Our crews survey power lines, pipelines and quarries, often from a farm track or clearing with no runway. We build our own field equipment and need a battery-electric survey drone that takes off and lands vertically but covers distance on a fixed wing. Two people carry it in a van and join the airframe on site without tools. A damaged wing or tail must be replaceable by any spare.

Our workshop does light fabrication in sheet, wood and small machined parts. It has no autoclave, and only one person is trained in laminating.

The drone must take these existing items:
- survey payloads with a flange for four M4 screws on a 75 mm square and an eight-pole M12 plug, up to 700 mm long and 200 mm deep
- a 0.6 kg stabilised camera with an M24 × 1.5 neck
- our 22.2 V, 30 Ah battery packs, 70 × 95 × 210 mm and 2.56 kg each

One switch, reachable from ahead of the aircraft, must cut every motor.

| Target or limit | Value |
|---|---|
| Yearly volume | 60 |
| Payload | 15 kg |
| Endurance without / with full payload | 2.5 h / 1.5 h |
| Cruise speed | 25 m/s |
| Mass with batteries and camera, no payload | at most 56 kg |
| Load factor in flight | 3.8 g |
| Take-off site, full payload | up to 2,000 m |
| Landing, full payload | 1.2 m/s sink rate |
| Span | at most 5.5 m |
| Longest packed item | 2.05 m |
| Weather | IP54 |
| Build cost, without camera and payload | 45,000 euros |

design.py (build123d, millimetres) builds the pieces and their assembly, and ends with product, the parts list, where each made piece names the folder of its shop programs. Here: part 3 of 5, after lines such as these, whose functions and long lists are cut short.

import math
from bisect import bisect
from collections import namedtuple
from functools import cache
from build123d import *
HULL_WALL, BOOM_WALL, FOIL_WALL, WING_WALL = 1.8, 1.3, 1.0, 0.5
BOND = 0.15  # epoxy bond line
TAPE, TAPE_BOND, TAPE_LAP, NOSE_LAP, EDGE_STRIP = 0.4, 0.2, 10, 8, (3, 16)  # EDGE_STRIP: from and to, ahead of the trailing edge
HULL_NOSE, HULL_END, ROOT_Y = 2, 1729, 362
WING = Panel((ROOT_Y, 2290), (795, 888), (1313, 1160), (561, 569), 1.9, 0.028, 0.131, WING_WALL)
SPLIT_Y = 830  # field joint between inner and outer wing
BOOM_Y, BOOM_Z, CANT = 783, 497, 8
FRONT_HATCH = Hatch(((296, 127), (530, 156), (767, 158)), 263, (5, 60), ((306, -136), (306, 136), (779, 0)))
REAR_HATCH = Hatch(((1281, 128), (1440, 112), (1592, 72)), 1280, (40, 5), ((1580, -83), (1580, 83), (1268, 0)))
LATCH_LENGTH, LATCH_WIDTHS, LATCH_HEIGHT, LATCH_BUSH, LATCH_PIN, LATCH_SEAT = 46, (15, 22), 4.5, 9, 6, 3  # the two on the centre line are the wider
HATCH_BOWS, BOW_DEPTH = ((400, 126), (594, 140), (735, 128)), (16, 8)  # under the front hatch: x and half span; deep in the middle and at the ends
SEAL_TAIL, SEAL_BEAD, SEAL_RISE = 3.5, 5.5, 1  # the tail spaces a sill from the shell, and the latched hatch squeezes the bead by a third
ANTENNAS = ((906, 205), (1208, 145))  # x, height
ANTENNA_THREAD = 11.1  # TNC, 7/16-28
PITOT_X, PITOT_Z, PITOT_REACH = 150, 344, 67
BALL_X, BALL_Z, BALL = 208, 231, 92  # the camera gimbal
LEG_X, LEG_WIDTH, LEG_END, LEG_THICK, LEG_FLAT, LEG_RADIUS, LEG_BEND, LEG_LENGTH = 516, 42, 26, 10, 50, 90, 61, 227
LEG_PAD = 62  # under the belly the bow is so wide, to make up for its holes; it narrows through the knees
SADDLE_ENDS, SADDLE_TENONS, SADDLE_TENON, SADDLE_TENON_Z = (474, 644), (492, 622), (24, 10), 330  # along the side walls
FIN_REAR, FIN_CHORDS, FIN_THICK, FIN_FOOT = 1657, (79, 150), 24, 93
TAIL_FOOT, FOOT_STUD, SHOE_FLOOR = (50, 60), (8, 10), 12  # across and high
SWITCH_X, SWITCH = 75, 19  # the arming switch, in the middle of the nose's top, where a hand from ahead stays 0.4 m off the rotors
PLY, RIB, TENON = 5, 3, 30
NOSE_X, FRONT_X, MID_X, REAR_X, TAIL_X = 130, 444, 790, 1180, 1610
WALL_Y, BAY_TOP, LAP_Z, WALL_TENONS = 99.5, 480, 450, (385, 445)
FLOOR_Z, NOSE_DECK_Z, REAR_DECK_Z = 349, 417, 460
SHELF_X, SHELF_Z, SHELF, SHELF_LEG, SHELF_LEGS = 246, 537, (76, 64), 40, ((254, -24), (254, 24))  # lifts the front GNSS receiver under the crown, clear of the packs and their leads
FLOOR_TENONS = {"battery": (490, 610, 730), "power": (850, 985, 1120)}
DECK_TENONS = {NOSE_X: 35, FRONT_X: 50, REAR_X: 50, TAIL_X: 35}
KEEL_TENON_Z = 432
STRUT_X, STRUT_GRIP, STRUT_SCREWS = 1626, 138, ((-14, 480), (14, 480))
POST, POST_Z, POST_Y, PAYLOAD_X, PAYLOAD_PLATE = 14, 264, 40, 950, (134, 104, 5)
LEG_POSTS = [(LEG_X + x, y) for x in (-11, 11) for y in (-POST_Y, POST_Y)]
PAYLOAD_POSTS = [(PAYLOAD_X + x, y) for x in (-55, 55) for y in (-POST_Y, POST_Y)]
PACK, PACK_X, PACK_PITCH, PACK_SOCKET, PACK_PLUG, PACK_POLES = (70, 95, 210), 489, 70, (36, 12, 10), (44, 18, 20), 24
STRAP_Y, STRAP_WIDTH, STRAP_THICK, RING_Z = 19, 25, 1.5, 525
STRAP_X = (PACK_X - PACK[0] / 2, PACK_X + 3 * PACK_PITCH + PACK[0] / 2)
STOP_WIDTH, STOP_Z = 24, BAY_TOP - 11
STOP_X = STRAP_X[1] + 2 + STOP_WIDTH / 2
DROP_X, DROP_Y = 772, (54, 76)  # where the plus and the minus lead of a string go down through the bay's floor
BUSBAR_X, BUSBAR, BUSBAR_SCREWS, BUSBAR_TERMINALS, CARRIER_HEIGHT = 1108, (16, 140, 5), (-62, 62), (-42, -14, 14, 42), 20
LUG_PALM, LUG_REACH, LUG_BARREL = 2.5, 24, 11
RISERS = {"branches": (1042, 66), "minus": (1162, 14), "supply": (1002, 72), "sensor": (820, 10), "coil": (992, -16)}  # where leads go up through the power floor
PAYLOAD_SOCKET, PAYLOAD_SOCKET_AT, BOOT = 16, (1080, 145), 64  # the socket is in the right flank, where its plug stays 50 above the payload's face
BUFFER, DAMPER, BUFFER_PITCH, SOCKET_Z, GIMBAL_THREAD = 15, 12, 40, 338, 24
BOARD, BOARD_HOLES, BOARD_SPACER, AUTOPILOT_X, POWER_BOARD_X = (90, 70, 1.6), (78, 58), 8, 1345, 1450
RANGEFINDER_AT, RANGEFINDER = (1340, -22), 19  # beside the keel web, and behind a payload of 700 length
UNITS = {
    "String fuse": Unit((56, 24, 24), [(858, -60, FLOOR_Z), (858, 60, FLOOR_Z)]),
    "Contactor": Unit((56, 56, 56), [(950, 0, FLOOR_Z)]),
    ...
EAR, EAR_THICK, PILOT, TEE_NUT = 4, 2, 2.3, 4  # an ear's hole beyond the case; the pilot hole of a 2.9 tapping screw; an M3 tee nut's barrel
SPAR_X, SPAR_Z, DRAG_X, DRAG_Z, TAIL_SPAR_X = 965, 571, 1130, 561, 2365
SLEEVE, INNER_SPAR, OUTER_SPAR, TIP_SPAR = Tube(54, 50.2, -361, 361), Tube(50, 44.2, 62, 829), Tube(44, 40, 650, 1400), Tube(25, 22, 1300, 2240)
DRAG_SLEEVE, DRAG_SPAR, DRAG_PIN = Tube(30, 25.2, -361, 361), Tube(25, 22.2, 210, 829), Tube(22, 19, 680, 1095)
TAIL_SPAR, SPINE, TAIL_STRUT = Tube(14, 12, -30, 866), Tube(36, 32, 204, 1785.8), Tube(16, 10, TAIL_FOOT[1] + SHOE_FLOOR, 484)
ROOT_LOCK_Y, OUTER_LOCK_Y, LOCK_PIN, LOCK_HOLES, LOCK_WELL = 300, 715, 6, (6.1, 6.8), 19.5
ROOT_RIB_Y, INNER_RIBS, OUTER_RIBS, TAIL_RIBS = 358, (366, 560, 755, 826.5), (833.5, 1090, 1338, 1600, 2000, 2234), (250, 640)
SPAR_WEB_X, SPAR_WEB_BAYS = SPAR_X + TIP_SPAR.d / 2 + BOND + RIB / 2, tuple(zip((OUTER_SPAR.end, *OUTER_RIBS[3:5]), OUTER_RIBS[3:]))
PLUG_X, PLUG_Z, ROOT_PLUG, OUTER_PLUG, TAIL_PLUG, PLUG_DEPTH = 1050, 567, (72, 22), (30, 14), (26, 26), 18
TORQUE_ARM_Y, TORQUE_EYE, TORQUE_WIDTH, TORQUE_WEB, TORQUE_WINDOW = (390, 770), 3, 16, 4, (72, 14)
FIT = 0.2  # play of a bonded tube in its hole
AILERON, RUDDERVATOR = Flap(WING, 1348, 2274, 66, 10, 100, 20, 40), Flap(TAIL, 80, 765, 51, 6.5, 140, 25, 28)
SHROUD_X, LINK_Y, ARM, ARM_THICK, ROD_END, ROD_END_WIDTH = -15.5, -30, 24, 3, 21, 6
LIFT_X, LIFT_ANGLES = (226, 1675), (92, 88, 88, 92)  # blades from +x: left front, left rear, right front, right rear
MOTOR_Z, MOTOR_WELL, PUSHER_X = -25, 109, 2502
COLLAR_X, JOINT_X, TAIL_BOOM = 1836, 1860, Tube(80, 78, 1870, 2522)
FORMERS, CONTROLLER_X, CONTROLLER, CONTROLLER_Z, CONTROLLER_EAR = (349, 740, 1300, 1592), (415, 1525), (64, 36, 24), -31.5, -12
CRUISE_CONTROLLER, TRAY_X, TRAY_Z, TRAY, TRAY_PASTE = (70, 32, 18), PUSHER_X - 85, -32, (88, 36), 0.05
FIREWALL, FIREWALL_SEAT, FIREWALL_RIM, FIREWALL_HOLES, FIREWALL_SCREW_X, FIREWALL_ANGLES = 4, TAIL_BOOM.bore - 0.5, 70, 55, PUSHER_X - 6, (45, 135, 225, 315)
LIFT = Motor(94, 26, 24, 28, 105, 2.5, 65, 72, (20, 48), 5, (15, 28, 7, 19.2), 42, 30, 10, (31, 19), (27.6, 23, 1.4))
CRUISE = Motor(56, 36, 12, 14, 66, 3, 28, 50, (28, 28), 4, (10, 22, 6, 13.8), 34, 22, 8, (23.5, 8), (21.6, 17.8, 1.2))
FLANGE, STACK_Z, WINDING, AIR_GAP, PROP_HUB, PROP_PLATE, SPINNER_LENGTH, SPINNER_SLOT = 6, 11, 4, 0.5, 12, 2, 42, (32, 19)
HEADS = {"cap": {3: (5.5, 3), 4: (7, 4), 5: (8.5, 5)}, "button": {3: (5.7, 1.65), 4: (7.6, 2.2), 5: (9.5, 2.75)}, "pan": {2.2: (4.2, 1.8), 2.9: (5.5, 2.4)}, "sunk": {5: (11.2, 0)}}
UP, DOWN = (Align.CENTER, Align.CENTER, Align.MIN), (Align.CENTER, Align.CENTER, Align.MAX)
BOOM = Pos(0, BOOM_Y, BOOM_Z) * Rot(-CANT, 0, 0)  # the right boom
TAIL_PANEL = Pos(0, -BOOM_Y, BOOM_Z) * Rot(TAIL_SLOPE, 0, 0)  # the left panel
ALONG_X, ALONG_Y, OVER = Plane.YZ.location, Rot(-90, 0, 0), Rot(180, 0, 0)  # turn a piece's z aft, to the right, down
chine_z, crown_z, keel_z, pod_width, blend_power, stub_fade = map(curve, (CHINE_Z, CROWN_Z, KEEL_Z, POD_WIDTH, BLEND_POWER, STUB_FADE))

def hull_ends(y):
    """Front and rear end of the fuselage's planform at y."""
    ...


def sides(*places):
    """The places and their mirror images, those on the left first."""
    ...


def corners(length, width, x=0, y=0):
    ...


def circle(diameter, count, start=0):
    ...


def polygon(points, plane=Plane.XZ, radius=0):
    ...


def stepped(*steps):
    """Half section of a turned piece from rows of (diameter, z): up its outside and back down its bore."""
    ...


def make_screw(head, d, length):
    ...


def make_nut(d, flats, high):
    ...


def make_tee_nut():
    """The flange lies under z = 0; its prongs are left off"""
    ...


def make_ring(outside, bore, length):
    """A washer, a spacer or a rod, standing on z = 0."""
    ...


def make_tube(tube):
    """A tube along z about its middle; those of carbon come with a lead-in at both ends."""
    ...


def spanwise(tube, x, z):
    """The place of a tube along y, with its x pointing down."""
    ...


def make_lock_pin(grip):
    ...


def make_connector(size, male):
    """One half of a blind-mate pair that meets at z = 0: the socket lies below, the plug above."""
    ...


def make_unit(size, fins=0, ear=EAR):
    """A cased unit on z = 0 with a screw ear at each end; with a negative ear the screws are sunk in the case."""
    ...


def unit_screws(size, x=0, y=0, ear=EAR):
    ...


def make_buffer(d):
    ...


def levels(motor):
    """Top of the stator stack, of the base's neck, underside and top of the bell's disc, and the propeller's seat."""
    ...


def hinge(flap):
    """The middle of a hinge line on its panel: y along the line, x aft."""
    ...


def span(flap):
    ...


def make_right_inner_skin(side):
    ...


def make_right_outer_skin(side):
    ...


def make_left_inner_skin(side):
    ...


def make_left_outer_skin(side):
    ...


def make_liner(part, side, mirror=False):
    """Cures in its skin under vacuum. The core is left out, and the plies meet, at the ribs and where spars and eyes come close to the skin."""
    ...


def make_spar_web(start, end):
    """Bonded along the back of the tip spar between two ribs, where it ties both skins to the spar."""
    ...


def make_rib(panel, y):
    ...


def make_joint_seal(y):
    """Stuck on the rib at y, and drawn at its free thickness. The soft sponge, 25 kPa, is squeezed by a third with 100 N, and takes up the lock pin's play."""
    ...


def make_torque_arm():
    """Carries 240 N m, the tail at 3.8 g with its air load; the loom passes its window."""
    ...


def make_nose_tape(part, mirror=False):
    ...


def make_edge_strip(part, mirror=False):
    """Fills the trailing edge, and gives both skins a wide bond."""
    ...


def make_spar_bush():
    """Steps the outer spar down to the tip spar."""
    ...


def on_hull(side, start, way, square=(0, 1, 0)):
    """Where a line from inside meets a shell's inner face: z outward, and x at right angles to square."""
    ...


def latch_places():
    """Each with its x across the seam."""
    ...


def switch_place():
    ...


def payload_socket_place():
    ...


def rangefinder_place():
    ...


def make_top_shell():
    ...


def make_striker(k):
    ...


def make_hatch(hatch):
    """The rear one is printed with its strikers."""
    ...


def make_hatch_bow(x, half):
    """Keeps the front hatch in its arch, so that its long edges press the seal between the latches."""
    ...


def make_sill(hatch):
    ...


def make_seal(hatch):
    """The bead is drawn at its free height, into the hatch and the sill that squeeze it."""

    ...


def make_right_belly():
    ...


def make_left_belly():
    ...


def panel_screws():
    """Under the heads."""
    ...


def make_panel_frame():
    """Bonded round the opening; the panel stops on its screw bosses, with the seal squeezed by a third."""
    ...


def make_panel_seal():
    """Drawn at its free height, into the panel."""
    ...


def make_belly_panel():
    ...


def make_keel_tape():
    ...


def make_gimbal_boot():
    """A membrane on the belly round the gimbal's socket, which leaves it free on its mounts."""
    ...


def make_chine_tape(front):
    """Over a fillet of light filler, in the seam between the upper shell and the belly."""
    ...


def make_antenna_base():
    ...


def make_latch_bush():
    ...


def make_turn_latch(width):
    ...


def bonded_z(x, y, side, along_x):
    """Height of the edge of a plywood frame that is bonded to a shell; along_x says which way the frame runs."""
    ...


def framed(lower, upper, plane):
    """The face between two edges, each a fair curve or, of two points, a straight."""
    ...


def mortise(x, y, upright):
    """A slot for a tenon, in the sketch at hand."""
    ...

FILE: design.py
@cache
def make_bulkhead(x):
    half = min(pod_width(x) - TAPE_LAP, 180)  # clears the chine tapes
    ys = [half * math.sin(math.pi * k / 32) / math.sin(math.pi * 13 / 32) for k in range(-13, 14)]
    lower, upper = ([(y, bonded_z(x, y, side, False)) for y in ys] for side in (-1, 1))
    if x == FRONT_X:
        upper = [(-half, BAY_TOP + 20), (half, BAY_TOP + 20)]
    windows = {
        NOSE_X: [(0, 475, 100, 70)],
        FRONT_X: [(0, 458, 160, 50), (0, 362, 160, 70), (-133, 430, 36, 90), (133, 430, 36, 90)],
        MID_X: [(0, 480, 160, 220), (0, 318, 170, 44), (-140, 470, 46, 160), (140, 470, 46, 160)],
        REAR_X: [(0, 528, 160, 100), (-46, 400, 64, 80), (46, 400, 64, 80), (-46, 315, 64, 44), (46, 315, 64, 44), (-138, 480, 42, 110), (138, 480, 42, 110)],
        TAIL_X: [(-44, 410, 30, 60), (44, 410, 30, 60)],
    }[x]
    outline = framed(lower, upper, Plane.XY)
    with BuildPart() as bulkhead:
        with BuildSketch(Plane.YZ.offset(x)):
            add(outline)
            for y, z, width, height in windows:
                with Locations((y, z)):
                    RectangleRounded(width, height, 14, mode=Mode.SUBTRACT)
            for way in (-1, 1):
                if x in DECK_TENONS:
                    mortise(way * DECK_TENONS[x], NOSE_DECK_Z if x < MID_X else REAR_DECK_Z, False)
                for z in WALL_TENONS * (x in (FRONT_X, REAR_X)):
                    mortise(way * WALL_Y, z, True)
                if x == MID_X:
                    with Locations((way * WALL_Y, LAP_Z)):
                        Rectangle(PLY + FIT, 400, align=(Align.CENTER, Align.MAX), mode=Mode.SUBTRACT)
            if x == FRONT_X:
                with Locations((0, keel_z(x))):
                    Rectangle(2 * TAPE_LAP + 4, 3, mode=Mode.SUBTRACT)
            if x >= REAR_X:
                mortise(0, KEEL_TENON_Z, True)
            if x == TAIL_X:
                with Locations(*STRUT_SCREWS):
                    Circle(1.7, mode=Mode.SUBTRACT)
        extrude(amount=PLY / 2, both=True)
    return bulkhead.part


def between(front, rear):
    """Where a frame that runs between two bulkheads starts and ends."""
    return front + PLY / 2 + 0.1, rear - PLY / 2 - 0.1


def spread(start, end, count):
    return [start + (end - start) * k / count for k in range(count + 1)]


@cache
def make_side_wall():
    start, end = between(FRONT_X, REAR_X)
    edge = lambda side, start: [(x, bonded_z(x, WALL_Y, side, True)) for x in spread(start, end, 16)]
    bay = framed(edge(-1, start), [(start, BAY_TOP), (end, BAY_TOP)], Plane.XY)
    box = framed([(MID_X + PLY / 2 + 0.1, LAP_Z), (end, LAP_Z)], edge(1, MID_X + PLY / 2 + 0.1), Plane.XY)
    with BuildPart() as wall:
        with BuildSketch(Plane.XZ):
            add([bay, box])
            with Locations(*[(x, z) for x in (FRONT_X + 0.1, REAR_X - 0.1) for z in WALL_TENONS]):
                Rectangle(PLY + 0.2, TENON)
            with Locations((MID_X, LAP_Z - 0.1)):
                Rectangle(PLY + FIT, 200, align=(Align.CENTER, Align.MIN), mode=Mode.SUBTRACT)
            for x in FLOOR_TENONS["battery"] + FLOOR_TENONS["power"]:
                mortise(x, FLOOR_Z, False)
            with Locations(*[(x, SADDLE_TENON_Z) for x in SADDLE_TENONS]):
                Rectangle(*[size + 2 * BOND for size in SADDLE_TENON], mode=Mode.SUBTRACT)
            with Locations((STOP_X, STOP_Z)):
                Rectangle(STOP_WIDTH + FIT, PLY + FIT, mode=Mode.SUBTRACT)
            for x, z, length, height in ((545, 415, 130, 85), (695, 415, 130, 85), (875, 450, 110, 150), (1070, 450, 150, 150), (PLUG_X, 565, 90, 44)):
                with Locations((x, z)):
                    RectangleRounded(length, height, 18, mode=Mode.SUBTRACT)
            for x, z, tube in ((SPAR_X, SPAR_Z, SLEEVE), (DRAG_X, DRAG_Z, DRAG_SLEEVE)):
                with Locations((x, z)):
                    Circle((tube.d + FIT) / 2, mode=Mode.SUBTRACT)
        extrude(amount=PLY / 2, both=True)
    return wall.part


def tee_nuts(deck):
    """Where the units and the power board on a deck are screwed down."""
    units = [hole for unit in UNITS.values() for x, y, z in unit.places if z == deck for hole in unit_screws(unit.size, x, y)]
    return units + corners(*BOARD_HOLES, POWER_BOARD_X) * (deck == REAR_DECK_Z)


@cache
def make_floor(bay):
    start, end = between(FRONT_X, MID_X) if bay == "battery" else between(MID_X, REAR_X)
    with BuildPart() as floor:
        with BuildSketch(Plane.XY.offset(FLOOR_Z)):
            with Locations(((start + end) / 2, 0)):
                Rectangle(end - start, 2 * WALL_Y - PLY - 0.2)
            with Locations(*[(x, 0) for x in FLOOR_TENONS[bay]]):
                Rectangle(TENON, 2 * WALL_Y + PLY)
            if bay == "battery":
                with Locations(*[(x + way * STRAP_THICK / 2, y) for x, way in zip(STRAP_X, (-1, 1)) for y in (-STRAP_Y, STRAP_Y)]):
                    RectangleRounded(PLY, STRAP_WIDTH + 1, 1, mode=Mode.SUBTRACT)
                with Locations(*[(DROP_X, way * y) for y in DROP_Y for way in (-1, 1)]):
                    Circle(6, mode=Mode.SUBTRACT)
            else:
                pair = lambda name: [(RISERS[name][0], way * RISERS[name][1]) for way in (-1, 1)]
                with Locations(*pair("branches")):
                    SlotOverall(24, 10, mode=Mode.SUBTRACT)
                for places, d in ((tee_nuts(FLOOR_Z), TEE_NUT), (PAYLOAD_POSTS, 5.5), (pair("minus"), 14), ([*pair("supply"), *pair("sensor"), RISERS["coil"]], 8)):
                    with Locations(*places):
                        Circle(d / 2, mode=Mode.SUBTRACT)
        extrude(amount=PLY / 2, both=True)
    return floor.part


@cache
def make_pack_stop():
    with BuildPart() as stop:
        Box(STOP_WIDTH, 2 * WALL_Y + PLY, PLY)
    return stop.part


@cache
def make_deck(z):
    front, rear, widths = (NOSE_X, FRONT_X, (55, 120)) if z == NOSE_DECK_Z else (REAR_X, TAIL_X, (130, 58))
    start, end = between(front, rear)
    with BuildPart() as deck:
        with BuildSketch(Plane.XY.offset(z)):
            Polygon((start, -widths[0]), (end, -widths[1]), (end, widths[1]), (start, widths[0]), align=None)
            with Locations(*[(x + inward, way * DECK_TENONS[x]) for x, inward in ((front, 0.1), (rear, -0.1)) for way in (-1, 1)]):
                Rectangle(PLY + 0.2, TENON)
            if z == NOSE_DECK_Z:
                holes = [(corners(BUFFER_PITCH, BUFFER_PITCH, BALL_X), 4.5), ([(BALL_X, 0)], 16), ([(PITOT_X, 0)], 8.4), ([(330, 0)], 50)]
                for at in SHELF_LEGS:
                    mortise(*at, False)
            else:
                holes = [(corners(*BOARD_HOLES, AUTOPILOT_X), 4.5), ([(1240, -26), (1240, 26)], 30)]
            for places, d in holes + [(tee_nuts(z), TEE_NUT)]:
                with Locations(*places):
                    Circle(d / 2, mode=Mode.SUBTRACT)
        extrude(amount=PLY / 2, both=True)
    return deck.part


@cache
def make_shelf():
    with BuildPart() as shelf:
        with BuildSketch(Plane.XY.offset(SHELF_Z)):
            with Locations((SHELF_X, 0)):
                RectangleRounded(*SHELF, 6)
            for at in SHELF_LEGS:
                mortise(*at, False)
            with Locations(*tee_nuts(SHELF_Z)):
                Circle(TEE_NUT / 2, mode=Mode.SUBTRACT)
        extrude(amount=PLY / 2, both=True)
    return shelf.part


@cache
def make_shelf_leg():
    """Tenoned into the nose deck and the shelf."""
    rise = SHELF_Z - NOSE_DECK_Z
    with BuildPart() as leg:
        with BuildSketch(Plane.XZ):
            with Locations((0, NOSE_DECK_Z + rise / 2)):
                Rectangle(SHELF_LEG, rise - PLY - FIT)
                Rectangle(TENON, rise + PLY - FIT)
                SlotOverall(rise - 40, 14, rotation=90, mode=Mode.SUBTRACT)
        extrude(amount=PLY / 2, both=True)
    return leg.part


@cache
def make_keel_web():
    start, end = between(REAR_X, TAIL_X)
    top = REAR_DECK_Z - PLY / 2 - 0.1
    outline = framed([(x, bonded_z(x, 0, -1, True)) for x in spread(start, end, 12)], [(start, top), (end, top)], Plane.XY)
    with BuildPart() as web:
        with BuildSketch(Plane.XZ):
            add(outline)
            with Locations((REAR_X + 0.1, KEEL_TENON_Z), (TAIL_X - 0.1, KEEL_TENON_Z)):
                Rectangle(PLY + 0.2, TENON)
            for x, z, d in ((1262, 362, 130), (1404, 365, 124), (1535, 375, 104)):
                with Locations((x, z)):
                    Circle(d / 2, mode=Mode.SUBTRACT)
        extrude(amount=PLY / 2, both=True)
    return web.part


@cache
def make_root_rib():
    le, te = hull_ends(ROOT_RIB_Y)
    xs = [le + 6 + (te - le - 46) * (k / 16) ** 1.6 for k in range(17)]
    outline = framed(*([(x, bonded_z(x, ROOT_RIB_Y, side, True)) for x in xs] for side in (-1, 1)), Plane.XZ)
    with BuildPart() as rib:
        extrude(outline, PLY / 2, both=True)
        with BuildSketch(Plane.XZ):
            for x, z, tube in ((SPAR_X, SPAR_Z, SLEEVE), (DRAG_X, DRAG_Z, DRAG_SLEEVE)):
                with Locations((x, z)):
                    Circle((tube.d + FIT) / 2)
            with Locations((PLUG_X, PLUG_Z)):
                SlotOverall(ROOT_PLUG[0] + FIT, ROOT_PLUG[1] + FIT)
        extrude(amount=PLY, both=True, mode=Mode.SUBTRACT)
    return rib.part


# ---------------------------------------------------------------- Legs


@cache
def make_post():
    length = FLOOR_Z - PLY / 2 - POST_Z
    with BuildPart() as post:
        Cylinder(POST / 2, length, align=UP)
        chamfer(post.edges().filter_by(GeomType.CIRCLE), 0.5)
        with Locations(Pos(0, 0, length), OVER):
            Hole(2.5, 16)
    return post.part


@cache
def make_leg_saddle():
    """A hollow beam that takes the landing loads from the legs' posts to the side walls. The straps pass over it.
    Its ends spread aft and are tenoned through the walls, against the twist of a landing with drift."""
    end, top, wall, waist = WALL_Y - PLY / 2 - BOND, FLOOR_Z - PLY / 2 - 3, 2.5, POST_Y + 10
    (front, rear), half, deep, shallow = SADDLE_ENDS, 21, 58, 33

    def sections(roof, *rows):
        """From rows of y, front, rear and depth on the right."""
        rows = [(-y, *sizes) for y, *sizes in rows[::-1]] + list(rows)
        return [polygon([(a, roof), (b, roof), (b, top - depth), (a, top - depth)], Plane.XZ.offset(-y)) for y, a, b, depth in rows]

    outside = sections(top, (waist, LEG_X - half, LEG_X + half, deep), (end, front, rear, shallow))
    room = sections(top - wall, (waist + 1.6, LEG_X - half + wall, LEG_X + half - wall, deep - 3.7), (end - wall, front + 4, rear - 12, shallow - 1.5))
    with BuildPart() as saddle:
        loft(outside, ruled=True)
        loft(room, ruled=True, mode=Mode.SUBTRACT)
        with Locations(*[(x, way * (end + (PLY - wall) / 2), SADDLE_TENON_Z) for x in SADDLE_TENONS for way in (-1, 1)]):
            Box(SADDLE_TENON[0], PLY + wall, SADDLE_TENON[1])
        with Locations(Pos(LEG_X, 0, top - 16) * ALONG_Y):
            Hole(9)
        with Locations(*[(x, y, top) for x, y in LEG_POSTS]):
            Cylinder(POST / 2 + wall, deep, align=DOWN)
            Hole(POST / 2 + BOND)
    return saddle.part


def leg_plane(angle=LEG_BEND):
    """The middle of the right leg's thickness so far round its knee: y runs down the leg."""
    return Plane(Pos(LEG_X, LEG_FLAT, POST_Z - LEG_THICK - LEG_RADIUS) * Rot(-angle, 0, 0) * Pos(0, 0, LEG_RADIUS + LEG_THICK / 2))


def leg_outline(grow=0.0):
    top, end = LEG_WIDTH / 2 + grow, LEG_END / 2 + grow
    return [(-top, 0), (top, 0), (end, LEG_LENGTH + grow), (-end, LEG_LENGTH + grow)]


def knee_section(share, thick):
    width = LEG_PAD + (LEG_WIDTH - LEG_PAD) * share
    with BuildSketch(Plane(leg_plane(share * LEG_BEND).location * ALONG_Y)) as section:
        Rectangle(width, thick)
    return section.sketch


@cache
def make_leg_bow():
    root, taper = knee_section(0, LEG_THICK), [knee_section(share, 2 * LEG_THICK) for share in spread(-0.1, 1.1, 8)]
    with BuildPart() as bow:
        revolve(root, Axis((0, LEG_FLAT, POST_Z - LEG_THICK - LEG_RADIUS), (-1, 0, 0)), LEG_BEND)
        loft(taper, mode=Mode.INTERSECT)
        extrude(root, LEG_FLAT, dir=(0, -1, 0))
        extrude(polygon(leg_outline(), leg_plane()), LEG_THICK / 2, both=True)
        mirror(about=Plane.XZ)
        with Locations(*[(x, y, POST_Z) for x, y in LEG_POSTS]):
            Hole(2.75, LEG_THICK)
    return bow.part


def foot_place():
    return Pos(LEG_X, round(leg_plane().from_local_coords((0, LEG_LENGTH)).Y)) * Rot(0, 0, 90)


@cache
def make_foot():
    leg = Plane(foot_place().inverse() * leg_plane().location)
    with BuildPart() as foot:
        with BuildSketch():
            Ellipse(14, 30)
        extrude(amount=7)
        chamfer(foot.edges().filter_by(GeomType.ELLIPSE), 2)
        with Locations(leg.location * Pos(0, LEG_LENGTH - 4)):
            Box(LEG_END + 7, 30, LEG_THICK + 6)
        split(bisect_by=Plane.XY, keep=Keep.TOP)
        extrude(polygon(leg_outline(BOND), leg), LEG_THICK / 2 + BOND, both=True, mode=Mode.SUBTRACT)
    return foot.part

@cache
def make_payload_plate():
    with BuildPart() as plate:
        with BuildSketch(Plane.XY.offset(POST_Z)):
            with Locations((PAYLOAD_X, 0)):
                RectangleRounded(*PAYLOAD_PLATE[:2], 12)
                Circle(24, mode=Mode.SUBTRACT)
                with Locations(*corners(75, 75)):  # tapped M4 for the payload's flange
                    Circle(2, mode=Mode.SUBTRACT)
        extrude(amount=-PAYLOAD_PLATE[2])
        with Locations(*[Pos(x, y, POST_Z - PAYLOAD_PLATE[2]) * OVER for x, y in PAYLOAD_POSTS]):
            CounterSinkHole(2.75, HEADS["sunk"][5][0] / 2, counter_sink_angle=90)
    return plate.part


def fin_section(z, wall=0.0):
    chord = FIN_CHORDS[0] + (FIN_CHORDS[1] - FIN_CHORDS[0]) * (z - FIN_FOOT) / (keel_z(FIN_REAR - FIN_CHORDS[1]) - FIN_FOOT)
    half, rear = FIN_THICK / 2 - wall, FIN_REAR - 3 * wall
    with BuildSketch(Plane.XY.offset(z)) as section:
        with BuildLine():
            Spline(*[(STRUT_X + x * (STRUT_X - FIN_REAR + chord - 3 * wall), y * half) for x, y in circle(2, 24, 90)[:13]])
            TangentArc((STRUT_X, half), (rear, 1), tangent=(1, 0))
            TangentArc((STRUT_X, -half), (rear, -1), tangent=(1, 0))
            Line((rear, 1), (rear, -1))
        make_face()
    return section.sketch


@cache
def make_fin():
    keel = [(x, keel_z(x) - 2 * HULL_WALL) for x in spread(FIN_REAR - 200, FIN_REAR + 10, 6)]
    belly = framed(keel, [(keel[0][0], 500), (keel[-1][0], 500)], Plane.XZ)
    with BuildPart() as fin:
        loft([fin_section(z) for z in (FIN_FOOT, 360)])
        for low, high in ((FIN_FOOT + 12, 250), (262, 361)):
            loft([fin_section(z, 1.5) for z in (low, high)], mode=Mode.SUBTRACT)
        extrude(belly, FIN_THICK, both=True, mode=Mode.SUBTRACT)
        for x, d in ((STRUT_X, TAIL_STRUT.d + 2 * BOND), (STRUT_X - 17, 6)):
            with Locations((x, 0)):
                Cylinder(d / 2, 360, align=UP, mode=Mode.SUBTRACT)
    return fin.part


@cache
def make_tail_foot():
    """The tail's spring: a sink rate of 1 m/s squeezes it by 19 mm with 1.3 kN, and 1.5 m/s by half with 2.1 kN."""
    (across, high), (stud, length) = TAIL_FOOT, FOOT_STUD
    with BuildPart() as foot:
        revolve(stepped((0, 0), (across - 8, 0), (across, 4), (across, high), (stud, high), (stud, high + length), (0, high + length)))
    return foot.part


@cache
def make_strut_shoe():
    """Bonded on the strut's end, whose load it spreads over the whole foot."""
    top, cup, bore = FIN_FOOT - 1 - TAIL_FOOT[1], TAIL_STRUT.d + 5, TAIL_STRUT.d + FIT
    with BuildPart() as shoe:
        revolve(stepped((FOOT_STUD[0], 0), (TAIL_FOOT[0], 0), (TAIL_FOOT[0], 2.5), (cup, 8), (cup, top), (bore + 1, top), (bore, top - 0.5), (bore, SHOE_FLOOR), (FOOT_STUD[0], SHOE_FLOOR)))
    return shoe.part


@cache
def make_strut_socket():
    with BuildPart() as socket:
        with Locations((TAIL_X + PLY / 2, 0, TAIL_STRUT.end + 6)):
            Box(26, 42, 56, align=(Align.MIN, Align.CENTER, Align.MAX))
        chamfer(socket.edges().filter_by(Axis.Z).group_by(Axis.X)[-1], 12)
        with Locations((TAIL_X + PLY / 2, 0, TAIL_STRUT.end)):
            Box(3, 42, STRUT_GRIP, align=(Align.MIN, Align.CENTER, Align.MAX))
            Box(10, 14, STRUT_GRIP, align=(Align.MIN, Align.CENTER, Align.MAX))
        with Locations((STRUT_X, 0, TAIL_STRUT.end)):
            Cylinder(TAIL_STRUT.d / 2 + 2.5, STRUT_GRIP, align=DOWN)
            Cylinder(TAIL_STRUT.d / 2 + BOND, STRUT_GRIP, align=DOWN, mode=Mode.SUBTRACT)
        with Locations(*[Pos(TAIL_X, y, z) * ALONG_X for y, z in STRUT_SCREWS]):
            Cylinder(PILOT / 2, 15, align=UP, mode=Mode.SUBTRACT)
    return socket.part


# ---------------------------------------------------------------- Supply, boards and sensors


def pack_key():
    """A pack's socket is round at its plus end and square at its minus end, so that a plug fits one way only."""
    length, width, _ = PACK_SOCKET
    with BuildSketch() as key:
        SlotOverall(length, width)
        Rectangle(length / 2, width, align=(Align.MAX, Align.CENTER))
    return key.sketch


@cache
def make_pack():
    key = pack_key().translate((0, 0, PACK[2]))
    with BuildPart() as pack:
        Box(*PACK, align=UP)
        fillet(pack.edges().filter_by(Axis.Z), 5)
        extrude(key, PACK_SOCKET[2])
        with Locations(*[(0, way * 28, PACK[2]) for way in (-1, 1)]):  # sunk handles
            Box(54, 30, 20, align=DOWN, mode=Mode.SUBTRACT)
            Box(54, 6, 5, align=DOWN)
    return pack.part


@cache
def make_pack_plug():
    key = pack_key()
    with BuildPart() as plug:
        Box(*PACK_PLUG, align=UP)
        fillet(plug.edges().filter_by(Axis.Z), 2)
        extrude(key, PACK_SOCKET[2], mode=Mode.SUBTRACT)
    return plug.part


@cache
def make_pack_buffer():
    with BuildPart() as buffer:
        Box(STRAP_X[0] - FRONT_X - PLY / 2, 12, 40, align=(Align.MAX, Align.CENTER, Align.CENTER))
    return buffer.part


@cache
def make_bay_pad():
    with BuildPart() as pad:
        Box(STRAP_X[1] - STRAP_X[0], WALL_Y - PLY / 2 - PACK[1], 19)
    return pad.part


@cache
def make_rangefinder():
    """Goes in from outside, on sealant; z points the way it looks."""
    seat = HULL_WALL + 0.3
    with BuildPart() as finder:
        revolve(stepped((0, -33), (RANGEFINDER, -33), (RANGEFINDER, seat), (RANGEFINDER + 9, seat), (RANGEFINDER + 9, seat + 2.3), (0, seat + 2.3)))
    return finder.part


@cache
def make_arming_switch():
    """The head seats on z = 0; button and body are drawn as one"""
    with BuildPart() as switch:
        revolve(stepped((0, -30), (17, -30), (17, -16), (SWITCH, -16), (SWITCH, 0), (22, 0), (22, 1.2), (20.4, 2), (16.9, 2), (16.9, 1.75), (14.5, 1.75), (14.5, 2.3), (0, 2.3)))
        with Locations(*[(x, y, -30) for x, y in [(0, 0), *circle(9.5, 4)]]):
            Box(0.5, 2.8, 7, align=DOWN)
    return switch.part


@cache
def make_payload_socket():
    """M12, A-coded, to IEC 61076-2-101; the flange seats on z = 0, and the plug comes from above. Shell and insert are drawn as one"""
    with BuildPart() as socket:
        with BuildSketch():
            RegularPolygon(9.5, 6, major_radius=False)
        extrude(amount=4)
        Cylinder(PAYLOAD_SOCKET / 2, 15, align=DOWN)
        revolve(stepped((8.4, -5), (12, -5), (12, 4), (8.4, 4)), mode=Mode.SUBTRACT)
    return socket.part


def strap_run(turn, ends):
    """Webbing along the row of packs at the height turn, and on both ends of it as far as the height ends."""
    (a, b), t, out = STRAP_X, STRAP_THICK, turn + math.copysign(STRAP_THICK, turn - ends)
    return polygon([(a, ends), (a, turn), (b, turn), (b, ends), (b + t, ends), (b + t, out), (a - t, out), (a - t, ends)])


def ring_places(z):
    return [(x + way * (STRAP_THICK + 1.25), 0, RING_Z + z) for x, way in zip(STRAP_X, (-1, 1))]


@cache
def make_strap():
    """Laid under the floor while the frame is open; each end carries a ring."""
    webbing = strap_run(FLOOR_Z - PLY / 2, RING_Z - 7)
    with BuildPart() as strap:
        extrude(webbing, STRAP_WIDTH / 2, both=True)
        with Locations(*ring_places(0)):
            Box(2, STRAP_WIDTH + 7, 22)
            Box(2, STRAP_WIDTH + 1, 16, mode=Mode.SUBTRACT)
        with Locations(*ring_places(-9.5)):
            Box(2 * STRAP_THICK + 2.5, STRAP_WIDTH, 6.5)
    return strap.part


@cache
def make_tie():
    """Threaded through a strap's rings and drawn tight over the packs; drawn closed"""
    high = FLOOR_Z + PLY / 2 + PACK[2]
    webbing = strap_run(high, RING_Z + 7)
    with BuildPart() as tie:
        extrude(webbing, STRAP_WIDTH / 2, both=True)
        with Locations(*ring_places(9.5)):
            Box(2 * STRAP_THICK + 2.5, STRAP_WIDTH, 6.5)
            Box(2.2, STRAP_WIDTH, 3, mode=Mode.SUBTRACT)
        with Locations((sum(STRAP_X) / 2, 0, high + STRAP_THICK)):
            Box(34, STRAP_WIDTH + 6, 9, align=UP)  # the cam buckle
    return tie.part


@cache
def make_busbar():
    with BuildPart() as bar:
        with BuildSketch():
            RectangleRounded(*BUSBAR[:2], 3)
            for ys, d in ((BUSBAR_SCREWS, 3.4), (BUSBAR_TERMINALS, 5)):
                with Locations(*[(0, y) for y in ys]):
                    Circle(d / 2, mode=Mode.SUBTRACT)
        extrude(amount=BUSBAR[2])
    return bar.part


@cache
def make_lug():
    """The barrel points along x."""
    with BuildPart() as lug:
        with BuildSketch():
            with Locations((3, 0)):
                SlotCenterToCenter(6, 12)
            Circle(2.65, mode=Mode.SUBTRACT)
        extrude(amount=LUG_PALM)
        with Locations(Pos(LUG_REACH, 0, LUG_BARREL / 2 - 0.5) * ALONG_X):
            Cylinder(LUG_BARREL / 2, LUG_REACH - BUSBAR[0] / 2 - 0.5, align=DOWN)
    return lug.part


@cache
def make_busbar_carrier():
    with BuildPart() as carrier:
        Box(BUSBAR[0] + 4, BUSBAR[1] + 4, 2, align=UP)
        Box(2, BUSBAR[1] - 4, CARRIER_HEIGHT - 4, align=UP)
        with Locations(*[(0, y) for y in BUSBAR_SCREWS]):
            Box(BUSBAR[0], 14, CARRIER_HEIGHT, align=UP)
            Hole(PILOT / 2)
    return carrier.part


@cache
def make_board(hole):
    with BuildPart() as board:
        with BuildSketch():
            RectangleRounded(*BOARD[:2], 3)
            with Locations(*corners(*BOARD_HOLES)):
                Circle(hole / 2, mode=Mode.SUBTRACT)
        extrude(amount=BOARD[2])
    return board.part


@cache
def make_antenna_socket():
    with BuildPart() as socket:
        revolve(stepped((0, -14), (7, -14), (7, -3), (16, -3), (16, -0.5), (ANTENNA_THREAD, -0.5), (ANTENNA_THREAD, 10), (0, 10)))
    return socket.part


@cache
def make_antenna(height):
    with BuildPart() as antenna:
        revolve(stepped((ANTENNA_THREAD, 2.4), (15, 2.4), (15, 16), (12.5, 20), (12, 0.55 * height), (10, 0.58 * height), (9, height - 3), (6, height), (0, height), (0, 10), (ANTENNA_THREAD, 10)))
    return antenna.part


@cache
def make_pitot():
    """The mast is screwed to the nose deck at z = 0."""
    drop = NOSE_DECK_Z - PLY / 2 - PITOT_Z
    with BuildPart() as pitot:
        revolve(stepped((0, -drop - 6), (9, -drop - 6), (12, -drop - 3), (12, 0), (8, 0), (8, 13), (4, 13), (4, 20), (0, 20)))
        with Locations(Pos(0, 0, -drop) * Rot(0, -90, 0)):
            Cylinder(4, PITOT_REACH - 8, align=UP)
            with Locations((0, 0, PITOT_REACH - 8)):
                Cone(4, 2, 8, align=UP)
    return pitot.part


@cache
def make_gimbal_socket():
    top = NOSE_DECK_Z - PLY / 2 - BUFFER - SOCKET_Z
    with BuildPart() as socket:
        revolve(stepped((GIMBAL_THREAD, 0), (29, 0), (30, 0.5), (30, top - 3), (72, top - 3), (72, top), (26, top), (26, 15), (GIMBAL_THREAD, 15)))
        with Locations(*corners(BUFFER_PITCH, BUFFER_PITCH)):
            Hole(2.25)
    return socket.part


# The gimbal's four parts lie about the ball's centre
@cache
def make_gimbal_base():
    seat = SOCKET_Z - BALL_Z
    with BuildPart() as base:
        revolve(stepped((12.1, 74), (46, 74), (46, seat - 12), (40, seat - 10), (44, seat - 9), (44, seat), (GIMBAL_THREAD, seat), (GIMBAL_THREAD, seat + 12), (0, seat + 12), (0, 86), (12.1, 86)))
    return base.part


@cache
def make_gimbal_arm():
    with BuildPart() as arm:
        revolve(stepped((0, 57), (40, 57), (46, 60), (46, 73.8), (12, 73.8), (12, 85.8), (0, 85.8)))
        with BuildSketch(Plane.XZ):
            with BuildLine():
                FilletPolyline((0, 64), (79, 64), (79, 0), radius=40)
                offset(amount=6, side=Side.BOTH)
            make_face()
        extrude(amount=12, both=True)
        with Locations(Pos(66, 0) * ALONG_X):
            Cylinder(21, 22, align=UP)
            Cylinder(5.05, 10, align=UP, mode=Mode.SUBTRACT)
    return arm.part


@cache
def make_gimbal_yoke():
    with BuildPart() as yoke:
        with BuildSketch():
            Circle(BALL / 2 + 9)
            Circle(BALL / 2 + 2, mode=Mode.SUBTRACT)
            Rectangle(BALL, 2 * BALL, align=(Align.MAX, Align.CENTER), mode=Mode.SUBTRACT)
        extrude(amount=11, both=True)
        with Locations(Pos(BALL / 2 + 4, 0) * ALONG_X):
            Cylinder(21, 65.8 - BALL / 2 - 4, align=UP)
            Cylinder(5, 75.8 - BALL / 2 - 4, align=UP)
        with Locations(*[Rot(way * 90, 0, 0) * Pos(0, 0, 41.2) for way in (-1, 1)]):
            Cylinder(19, 13, align=UP)
            Cylinder(4, 8, align=DOWN)
    return yoke.part


@cache
def make_gimbal_ball():
    with BuildPart() as ball:
        Sphere(BALL / 2)
        Box(BALL, 82, BALL, mode=Mode.INTERSECT)
        with Locations(*[Rot(way * 90, 0, 0) * Pos(0, 0, 41) for way in (-1, 1)]):
            Cylinder(4.05, 8, align=DOWN, mode=Mode.SUBTRACT)
        for y, z, d, depth in ((-13, 4, 28, 33), (18, 9, 18, 35), (12, -17, 12, 37)):  # zoom camera, thermal camera, laser rangefinder
            with Locations(Pos(-depth, y, z) * ALONG_X):
                Cylinder(d / 2, 20, align=DOWN, mode=Mode.SUBTRACT)
    return ball.part


# ---------------------------------------------------------------- Places; copies on the left come first

HANDS, FLAPS = ("Left", "Right"), (AILERON, RUDDERVATOR)
HERE, TAIL_SIDES = Location(), sides(TAIL_PANEL)
LIFT_STATORS = sides(*[BOOM * Pos(x, 0, MOTOR_Z) * OVER for x in LIFT_X])
LIFT_ROTORS = [place * Rot(0, 0, -angle) for place, angle in zip(LIFT_STATORS, LIFT_ANGLES)]
PUSHERS = sides(TAIL_PANEL * Pos(PUSHER_X, 0) * ALONG_X)
LIFT_CONTROLLERS = sides(*[BOOM * Pos(x, 0, CONTROLLER_Z) * OVER for x in CONTROLLER_X])
TRAYS = sides(TAIL_PANEL * Pos(TRAY_X, 0) * ALONG_Y)
CRUISE_CONTROLLERS = [place * Pos(0, 0, TRAY_Z) for place in TRAYS]
FIREWALLS = [side * Pos(PUSHER_X, 0) * ALONG_X for side in TAIL_SIDES]
FIREWALL_SCREWS = [place * Rot(0, 0, angle) * Pos(TAIL_BOOM.d / 2, 0, FIREWALL_SCREW_X - PUSHER_X) * Rot(0, 90, 0) for place in FIREWALLS for angle in FIREWALL_ANGLES]
COLLAR_SIDES = [BOOM * Rot(way * 90, 0, 0) for way in (-1, 1)]
PACKS = [Pos(PACK_X + k * PACK_PITCH, way * PACK[1] / 2, FLOOR_Z + PLY / 2) for way in (-1, 1) for k in range(4)]  # all with the plus pole aft
BUFFERS = [(*at, NOSE_DECK_Z - PLY / 2 - BUFFER) for at in corners(BUFFER_PITCH, BUFFER_PITCH, BALL_X)] + [(*at, REAR_DECK_Z + PLY / 2) for at in corners(*BOARD_HOLES, AUTOPILOT_X)]
GIMBAL = Pos(BALL_X, 0, BALL_Z)
CARRIER = Pos(BUSBAR_X, 0, FLOOR_Z - PLY / 2 - BOND) * OVER
LUGS = [CARRIER * Pos(0, y, CARRIER_HEIGHT + BUSBAR[2]) * Rot(0, 0, turn) for y, turn in zip(BUSBAR_TERMINALS, (180, 0, 0, 180))]
DECK_FACES = {FLOOR_Z: OVER, NOSE_DECK_Z: HERE, REAR_DECK_Z: HERE, SHELF_Z: HERE}  # units hang under the power floor, and stand on the decks
TEE_NUTS = [Pos(x, y, deck) * face * Pos(0, 0, -PLY / 2) for deck, face in DECK_FACES.items() for x, y in tee_nuts(deck)]
SPINE_AXIS = ALONG_X * Rot(0, 0, 90)  # the spine's x points up


def panel_frame(flap):
    return (HERE if flap is AILERON else TAIL_PANEL) * hinge(flap)


def on_flaps(places):
    """Places about a hinge line, for the left and right aileron and then the left and right ruddervator."""
    return [place for flap in FLAPS for place in sides(*[panel_frame(flap) * local for local in places(flap)])]


def cap_places(flap, way):
    """At the end of each control surface toward which its own y points (1), or at the other (-1)."""
    return [place * Pos(0, way * span(flap) / 2) for place in sides(panel_frame(flap))]


def link_ends(flap, y):
    """The two ends of a pushrod, each with z along its screw and x toward the other."""
    return [Plane((x, LINK_Y + y, -ARM), (way, 0, 0), (0, 1, 0)).location for x, way in ((-flap.reach, 1), (0, -1))]


def on_places(places, z, spots=((0, 0),), turn=HERE):
    return [place * Pos(x, y, z) * turn for place in places for x, y in spots]


def bearing_places(motor, motors):
    return [place * Pos(0, 0, z) for place in motors for z in (FLANGE, levels(motor)[1] - motor.bearing[2])]


def unit_places(name):
    return [Pos(x, y, deck) * DECK_FACES[deck] * Pos(0, 0, PLY / 2) for x, y, deck in UNITS[name].places]


def hanger_places(x):
    return [Pos(x, way * BOOM_Y, BOOM_Z) * Rot(0, 0, 90 - way * 90) for way in (-1, 1)]


def ear_places(places, size, ear=EAR):
    return [place * Pos(x, y, EAR_THICK) for place in places for x, y in unit_screws(size, ear=ear)]


if __name__ == "__main__":
    LATCHES, LIFT_SEAT, CRUISE_SEAT = latch_places(), levels(LIFT)[4], levels(CRUISE)[4]
    assembly = Compound(children=[
        HERE * make_top_shell(),  # Top shell-1
        HERE * make_hatch(FRONT_HATCH),  # Front hatch-1
        HERE * make_hatch_bow(*HATCH_BOWS[0]),  # Hatch bow A-1
        HERE * make_hatch_bow(*HATCH_BOWS[1]),  # Hatch bow B-1
        HERE * make_hatch_bow(*HATCH_BOWS[2]),  # Hatch bow C-1
        LATCHES[0] * make_striker(0),  # Left striker-1
        LATCHES[1] * make_striker(1),  # Right striker-1
        LATCHES[2] * make_striker(2),  # Middle striker-1
        HERE * make_hatch(REAR_HATCH),  # Rear hatch-1
        HERE * make_seal(FRONT_HATCH),  # Front seal-1
        HERE * make_seal(REAR_HATCH),  # Rear seal-1
        Pos(0, 0, -SEAL_TAIL) * make_sill(FRONT_HATCH),  # Front sill-1
        Pos(0, 0, -SEAL_TAIL) * make_sill(REAR_HATCH),  # Rear sill-1
        *[place * make_latch_bush() for place in LATCHES],  # Latch bush
        *[place * Pos(0, 0, LATCH_SEAT) * make_turn_latch(LATCH_WIDTHS[0]) for place in LATCHES[0:2] + LATCHES[3:5]],  # Turn latch
        *[place * Pos(0, 0, LATCH_SEAT) * make_turn_latch(LATCH_WIDTHS[1]) for place in LATCHES[2::3]],  # Wide turn latch
        *[place * Pos(0, 0, LATCH_SEAT + 1.5) * make_ring(12, 6.4, 0.5) for place in LATCHES],  # Latch wave washer
        *[place * Pos(0, 0, LATCH_SEAT + 2.1) * make_screw("button", 4, 8) for place in LATCHES],  # Latch screw
        HERE * make_bulkhead(NOSE_X),  # Nose bulkhead-1
        HERE * make_bulkhead(FRONT_X),  # Front bulkhead-1
        HERE * make_bulkhead(MID_X),  # Middle bulkhead-1
        HERE * make_bulkhead(REAR_X),  # Rear bulkhead-1
        HERE * make_bulkhead(TAIL_X),  # Tail bulkhead-1
        *[place * make_side_wall() for place in sides(Pos(0, WALL_Y))],  # Side wall
        HERE * make_floor("battery"),  # Bay floor-1
        HERE * make_floor("power"),  # Power floor-1
        HERE * make_deck(NOSE_DECK_Z),  # Nose deck-1
        HERE * make_deck(REAR_DECK_Z),  # Rear deck-1
        HERE * make_shelf(),  # GNSS shelf-1
        *[Pos(at) * make_shelf_leg() for at in SHELF_LEGS],  # Shelf leg
        HERE * make_keel_web(),  # Keel web-1
        *[place * make_root_rib() for place in sides(Pos(0, ROOT_RIB_Y))],  # Root rib
        spanwise(SLEEVE, SPAR_X, SPAR_Z) * make_tube(SLEEVE),  # Spar sleeve-1
        spanwise(DRAG_SLEEVE, DRAG_X, DRAG_Z) * make_tube(DRAG_SLEEVE),  # Drag sleeve-1
        *[place * make_connector(ROOT_PLUG, False) for place in sides(Pos(PLUG_X, ROOT_Y, PLUG_Z) * ALONG_Y)],  # Root socket
        *[Pos(x, y, POST_Z) * make_post() for x, y in LEG_POSTS + PAYLOAD_POSTS],  # Post
        *[Pos(x, y, FLOOR_Z + PLY / 2) * make_ring(15, 5.3, 1) for x, y in PAYLOAD_POSTS],  # Floor washer
        *[Pos(x, y, FLOOR_Z + PLY / 2 + 1) * make_screw("button", 5, 16) for x, y in PAYLOAD_POSTS],  # Floor screw
        HERE * make_leg_saddle(),  # Leg saddle-1
        HERE * make_leg_bow(),  # Leg bow-1
        *[Pos(x, y, POST_Z - LEG_THICK) * OVER * make_screw("cap", 5, 20) for x, y in LEG_POSTS],  # Leg screw
        *[place * make_foot() for place in sides(foot_place())],  # Foot
        HERE * make_panel_frame(),  # Panel frame-1
        HERE * make_panel_seal(),  # Panel seal-1
        HERE * make_belly_panel(),  # Belly panel-1
        *[Pos(at) * OVER * make_screw("pan", 2.9, 9.5) for at in panel_screws()],  # Panel screw
        payload_socket_place() * Pos(0, 0, HULL_WALL + BOND) * make_payload_socket(),  # Payload socket-1
        payload_socket_place() * Pos(0, 0, -0.4) * OVER * make_nut(PAYLOAD_SOCKET, 19, 3),  # Payload socket nut-1
        HERE * make_payload_plate(),  # Payload plate-1
        *[Pos(x, y, POST_Z - PAYLOAD_PLATE[2]) * OVER * make_screw("sunk", 5, 16) for x, y in PAYLOAD_POSTS],  # Payload plate screw
        HERE * make_strut_socket(),  # Strut socket-1
        *[Pos(TAIL_X - PLY / 2, y, z) * Rot(0, -90, 0) * make_screw("pan", 2.9, 16) for y, z in STRUT_SCREWS],  # Strut socket screw
        Pos(STRUT_X, 0, (TAIL_STRUT.start + TAIL_STRUT.end) / 2) * make_tube(TAIL_STRUT),  # Tail strut-1
        HERE * make_fin(),  # Ventral fin-1
        Pos(STRUT_X, 0, TAIL_FOOT[1]) * make_strut_shoe(),  # Strut shoe-1
        Pos(STRUT_X, 0) * make_tail_foot(),  # Tail foot-1
        *[place * make_pack() for place in PACKS],  # Battery pack
        *[place * make_pack_plug() for place in on_places(PACKS, PACK[2])],  # Pack plug
        Pos(STOP_X, 0, STOP_Z) * make_pack_stop(),  # Pack stop-1
        *[place * make_pack_buffer() for place in sides(Pos(STRAP_X[0], PACK[1] - 8, STOP_Z))],  # Pack buffer
        *[place * make_bay_pad() for place in sides(Pos(sum(STRAP_X) / 2, (WALL_Y - PLY / 2 + PACK[1]) / 2, STOP_Z))],  # Bay pad
        *[place * make_strap() for place in sides(Pos(0, STRAP_Y))],  # Strap
        *[place * make_tie() for place in sides(Pos(0, STRAP_Y))],  # Tie
        CARRIER * make_busbar_carrier(),  # Busbar carrier-1
        CARRIER * Pos(0, 0, CARRIER_HEIGHT) * make_busbar(),  # Busbar-1
        *[CARRIER * Pos(0, y, CARRIER_HEIGHT + BUSBAR[2]) * make_screw("pan", 2.9, 16) for y in BUSBAR_SCREWS],  # Busbar screw
        *[place * make_lug() for place in LUGS],  # Cable lug
        *[place * Pos(0, 0, LUG_PALM) * make_screw("button", 5, 8) for place in LUGS],  # Terminal screw
        *[place * make_unit(UNITS["String fuse"].size) for place in unit_places("String fuse")],  # String fuse
        *[place * make_unit(UNITS["Fuse block"].size) for place in unit_places("Fuse block")],  # Fuse block
        *[place * make_unit(UNITS["Contactor"].size) for place in unit_places("Contactor")],  # Contactor
        *[place * make_unit(UNITS["Current sensor"].size) for place in unit_places("Current sensor")],  # Current sensor
        *[place * make_unit(UNITS["Converter"].size, 10) for place in unit_places("Converter")],  # Converter
        *[place * make_unit(UNITS["Mission converter"].size, 10) for place in unit_places("Mission converter")],  # Mission converter
        *[place * make_unit(UNITS["Video radio"].size, 10) for place in unit_places("Video radio")],  # Video radio
        *[place * make_unit(UNITS["Control radio"].size) for place in unit_places("Control radio")],  # Control radio
        *[place * make_unit(UNITS["GNSS receiver"].size) for place in unit_places("GNSS receiver")],  # GNSS receiver
        *[place * make_unit(UNITS["Airspeed sensor"].size) for place in unit_places("Airspeed sensor")],  # Airspeed sensor
        switch_place() * Pos(0, 0, HULL_WALL + 0.3) * make_arming_switch(),  # Arming switch-1
        switch_place() * Pos(0, 0, -1) * OVER * make_nut(SWITCH, 22, 3),  # Switch nut-1
        *[place * make_screw("button", 3, 8) for name in UNITS for place in ear_places(unit_places(name), UNITS[name].size)],  # Unit screw
        *[place * make_tee_nut() for place in TEE_NUTS],  # Tee nut
        *[Pos(at) * make_buffer(BUFFER) for at in BUFFERS[:4]],  # Rubber mount
        *[Pos(at) * make_buffer(DAMPER) for at in BUFFERS[4:]],  # Autopilot damper
        *[(Pos(x, y, z + BUFFER + PLY) if x < MID_X else Pos(x, y, z - PLY) * OVER) * make_screw("button", 4, 10) for x, y, z in BUFFERS],  # Deck screw
        *[Pos(x, y, z - 3) * OVER * make_screw("button", 4, 8) for x, y, z in BUFFERS[:4]],  # Gimbal socket screw
        *[Pos(x, y, z + BUFFER + BOARD[2]) * make_screw("button", 4, 6) for x, y, z in BUFFERS[4:]],  # Autopilot screw
        Pos(AUTOPILOT_X, 0, REAR_DECK_Z + PLY / 2 + BUFFER) * make_board(4.3),  # Autopilot board-1
        Pos(POWER_BOARD_X, 0, REAR_DECK_Z + PLY / 2 + BOARD_SPACER) * make_board(3.2),  # Power board-1
        *[Pos(x, y, REAR_DECK_Z + PLY / 2) * make_ring(6, 3.2, BOARD_SPACER) for x, y in corners(*BOARD_HOLES, POWER_BOARD_X)],  # Board spacer
        *[Pos(x, y, REAR_DECK_Z + PLY / 2 + BOARD_SPACER + BOARD[2]) * make_screw("button", 3, 16) for x, y in corners(*BOARD_HOLES, POWER_BOARD_X)],  # Power board screw
        *[Pos(x, 0, crown_z(x)) * make_antenna_socket() for x, _ in ANTENNAS],  # Antenna socket
        Pos(ANTENNAS[0][0], 0, crown_z(ANTENNAS[0][0])) * make_antenna(ANTENNAS[0][1]),  # Control antenna-1
        Pos(ANTENNAS[1][0], 0, crown_z(ANTENNAS[1][0])) * make_antenna(ANTENNAS[1][1]),  # Video antenna-1
        on_hull(1, (ANTENNAS[1][0], 0, 0), (0, 0, 1)) * Pos(0, 0, HULL_WALL + BOND) * make_antenna_base(),  # Antenna base-1
        Pos(PITOT_X, 0, NOSE_DECK_Z - PLY / 2) * make_pitot(),  # Pitot tube-1
        Pos(PITOT_X, 0, NOSE_DECK_Z + PLY / 2) * make_nut(8, 13, 4),  # Pitot nut-1
        rangefinder_place() * make_rangefinder(),  # Rangefinder-1
        Pos(BALL_X, 0, SOCKET_Z) * make_gimbal_socket(),  # Gimbal socket-1
        GIMBAL * make_gimbal_base(),  # Gimbal base-1
        GIMBAL * make_gimbal_arm(),  # Gimbal pan arm-1
        GIMBAL * make_gimbal_yoke(),  # Gimbal roll yoke-1
        GIMBAL * make_gimbal_ball(),  # Gimbal camera ball-1
        HERE * make_left_belly(),  # Left belly-1
        HERE * make_right_belly(),  # Right belly-1
        HERE * make_keel_tape(),  # Keel tape-1
        HERE * make_chine_tape(True),  # Front chine tape-1
        HERE * make_chine_tape(False),  # Rear chine tape-1
        HERE * make_gimbal_boot(),  # Gimbal boot-1
        HERE * make_left_inner_skin(1),  # Left inner upper skin-1
        HERE * make_left_inner_skin(-1),  # Left inner lower skin-1
        HERE * make_right_inner_skin(1),  # Right inner upper skin-1
        HERE * make_right_inner_skin(-1),  # Right inner lower skin-1
        HERE * make_liner("inner", 1, True),  # Left inner upper liner-1
        HERE * make_liner("inner", -1, True),  # Left inner lower liner-1
        HERE * make_liner("inner", 1),  # Right inner upper liner-1
        HERE * make_liner("inner", -1),  # Right inner lower liner-1
        HERE * make_nose_tape("inner", True),  # Left inner nose tape-1
        HERE * make_nose_tape("inner"),  # Right inner nose tape-1
        HERE * make_edge_strip("inner", True),  # Left inner edge strip-1
        HERE * make_edge_strip("inner"),  # Right inner edge strip-1
        *[place * make_torque_arm() for place in sides(*[Pos(0, y) for y in TORQUE_ARM_Y])],  # Torque arm
        *[place * make_rib(WING, INNER_RIBS[0]) for place in sides(Pos(0, INNER_RIBS[0]))],  # Wing rib A
        *[place * make_joint_seal(INNER_RIBS[0]) for place in sides(Pos(0, (ROOT_RIB_Y + PLY / 2 + INNER_RIBS[0] - RIB / 2) / 2))],  # Root seal
        *[place * make_rib(WING, INNER_RIBS[1]) for place in sides(Pos(0, INNER_RIBS[1]))],  # Wing rib B
        *[place * make_rib(WING, INNER_RIBS[2]) for place in sides(Pos(0, INNER_RIBS[2]))],  # Wing rib C
        *[place * make_rib(WING, INNER_RIBS[3]) for place in sides(Pos(0, INNER_RIBS[3]))],  # Wing rib D
        *[place * make_tube(INNER_SPAR) for place in sides(spanwise(INNER_SPAR, SPAR_X, SPAR_Z))],  # Inner spar
        *[place * make_tube(DRAG_SPAR) for place in sides(spanwise(DRAG_SPAR, DRAG_X, DRAG_Z))],  # Drag spar
        *[place * make_connector(ROOT_PLUG, True) for place in sides(Pos(PLUG_X, ROOT_Y, PLUG_Z) * ALONG_Y)],  # Root plug
        *[place * make_connector(OUTER_PLUG, False) for place in sides(Pos(PLUG_X, SPLIT_Y, PLUG_Z) * ALONG_Y)],  # Wing socket
        *[place * make_lock_pin(DRAG_SLEEVE.d) for place in sides(Pos(DRAG_X, ROOT_LOCK_Y, DRAG_Z - DRAG_SLEEVE.d / 2) * OVER)],  # Root lock pin
        *[place * make_lock_pin(DRAG_SPAR.d) for place in sides(Pos(DRAG_X, OUTER_LOCK_Y, DRAG_Z - DRAG_SPAR.d / 2) * OVER)],  # Wing lock pin
        HERE * make_left_outer_skin(1),  # Left outer upper skin-1
        HERE * make_left_outer_skin(-1),  # Left outer lower skin-1
        HERE * make_right_outer_skin(1),  # Right outer upper skin-1
        HERE * make_right_outer_skin(-1),  # Right outer lower skin-1
        HERE * make_liner("outer", 1, True),  # Left outer upper liner-1
        HERE * make_liner("outer", -1, True),  # Left outer lower liner-1
        HERE * make_liner("outer", 1),  # Right outer upper liner-1
        HERE * make_liner("outer", -1),  # Right outer lower liner-1
        HERE * make_nose_tape("outer", True),  # Left outer nose tape-1
        HERE * make_nose_tape("outer"),  # Right outer nose tape-1
        HERE * make_edge_strip("outer", True),  # Left outer edge strip-1
        HERE * make_edge_strip("outer"),  # Right outer edge strip-1
        *[place * make_joint_seal(OUTER_RIBS[0]) for place in sides(Pos(0, SPLIT_Y))],  # Wing seal
        *[place * make_rib(WING, OUTER_RIBS[0]) for place in sides(Pos(0, OUTER_RIBS[0]))],  # Wing rib E
        *[place * make_rib(WING, OUTER_RIBS[1]) for place in sides(Pos(0, OUTER_RIBS[1]))],  # Wing rib F
        *[place * make_rib(WING, OUTER_RIBS[2]) for place in sides(Pos(0, OUTER_RIBS[2]))],  # Wing rib G
        *[place * make_rib(WING, OUTER_RIBS[3]) for place in sides(Pos(0, OUTER_RIBS[3]))],  # Wing rib H

        *[place * make_rib(WING, OUTER_RIBS[4]) for place in sides(Pos(0, OUTER_RIBS[4]))],  # Wing rib J
        *[place * make_rib(WING, OUTER_RIBS[5]) for place in sides(Pos(0, OUTER_RIBS[5]))],  # Wing rib K
        *[place * make_tube(OUTER_SPAR) for place in sides(spanwise(OUTER_SPAR, SPAR_X, SPAR_Z))],  # Outer spar
        *[place * make_tube(TIP_SPAR) for place in sides(spanwise(TIP_SPAR, SPAR_X, SPAR_Z))],  # Tip spar
        *[place * make_spar_bush() for place in sides(Pos(SPAR_X, (TIP_SPAR.start + OUTER_SPAR.end) / 2, SPAR_Z) * ALONG_Y)],  # Spar bush
        *[Pos(SPAR_WEB_X, 0) * Rot(0, 0, turn) * make_spar_web(*SPAR_WEB_BAYS[0]) for turn in (180, 0)],  # Spar web A
        *[Pos(SPAR_WEB_X, 0) * Rot(0, 0, turn) * make_spar_web(*SPAR_WEB_BAYS[1]) for turn in (180, 0)],  # Spar web B
        *[Pos(SPAR_WEB_X, 0) * Rot(0, 0, turn) * make_spar_web(*SPAR_WEB_BAYS[2]) for turn in (180, 0)],  # Spar web C
        *[place * make_tube(DRAG_PIN) for place in sides(spanwise(DRAG_PIN, DRAG_X, DRAG_Z))],  # Outer drag spar
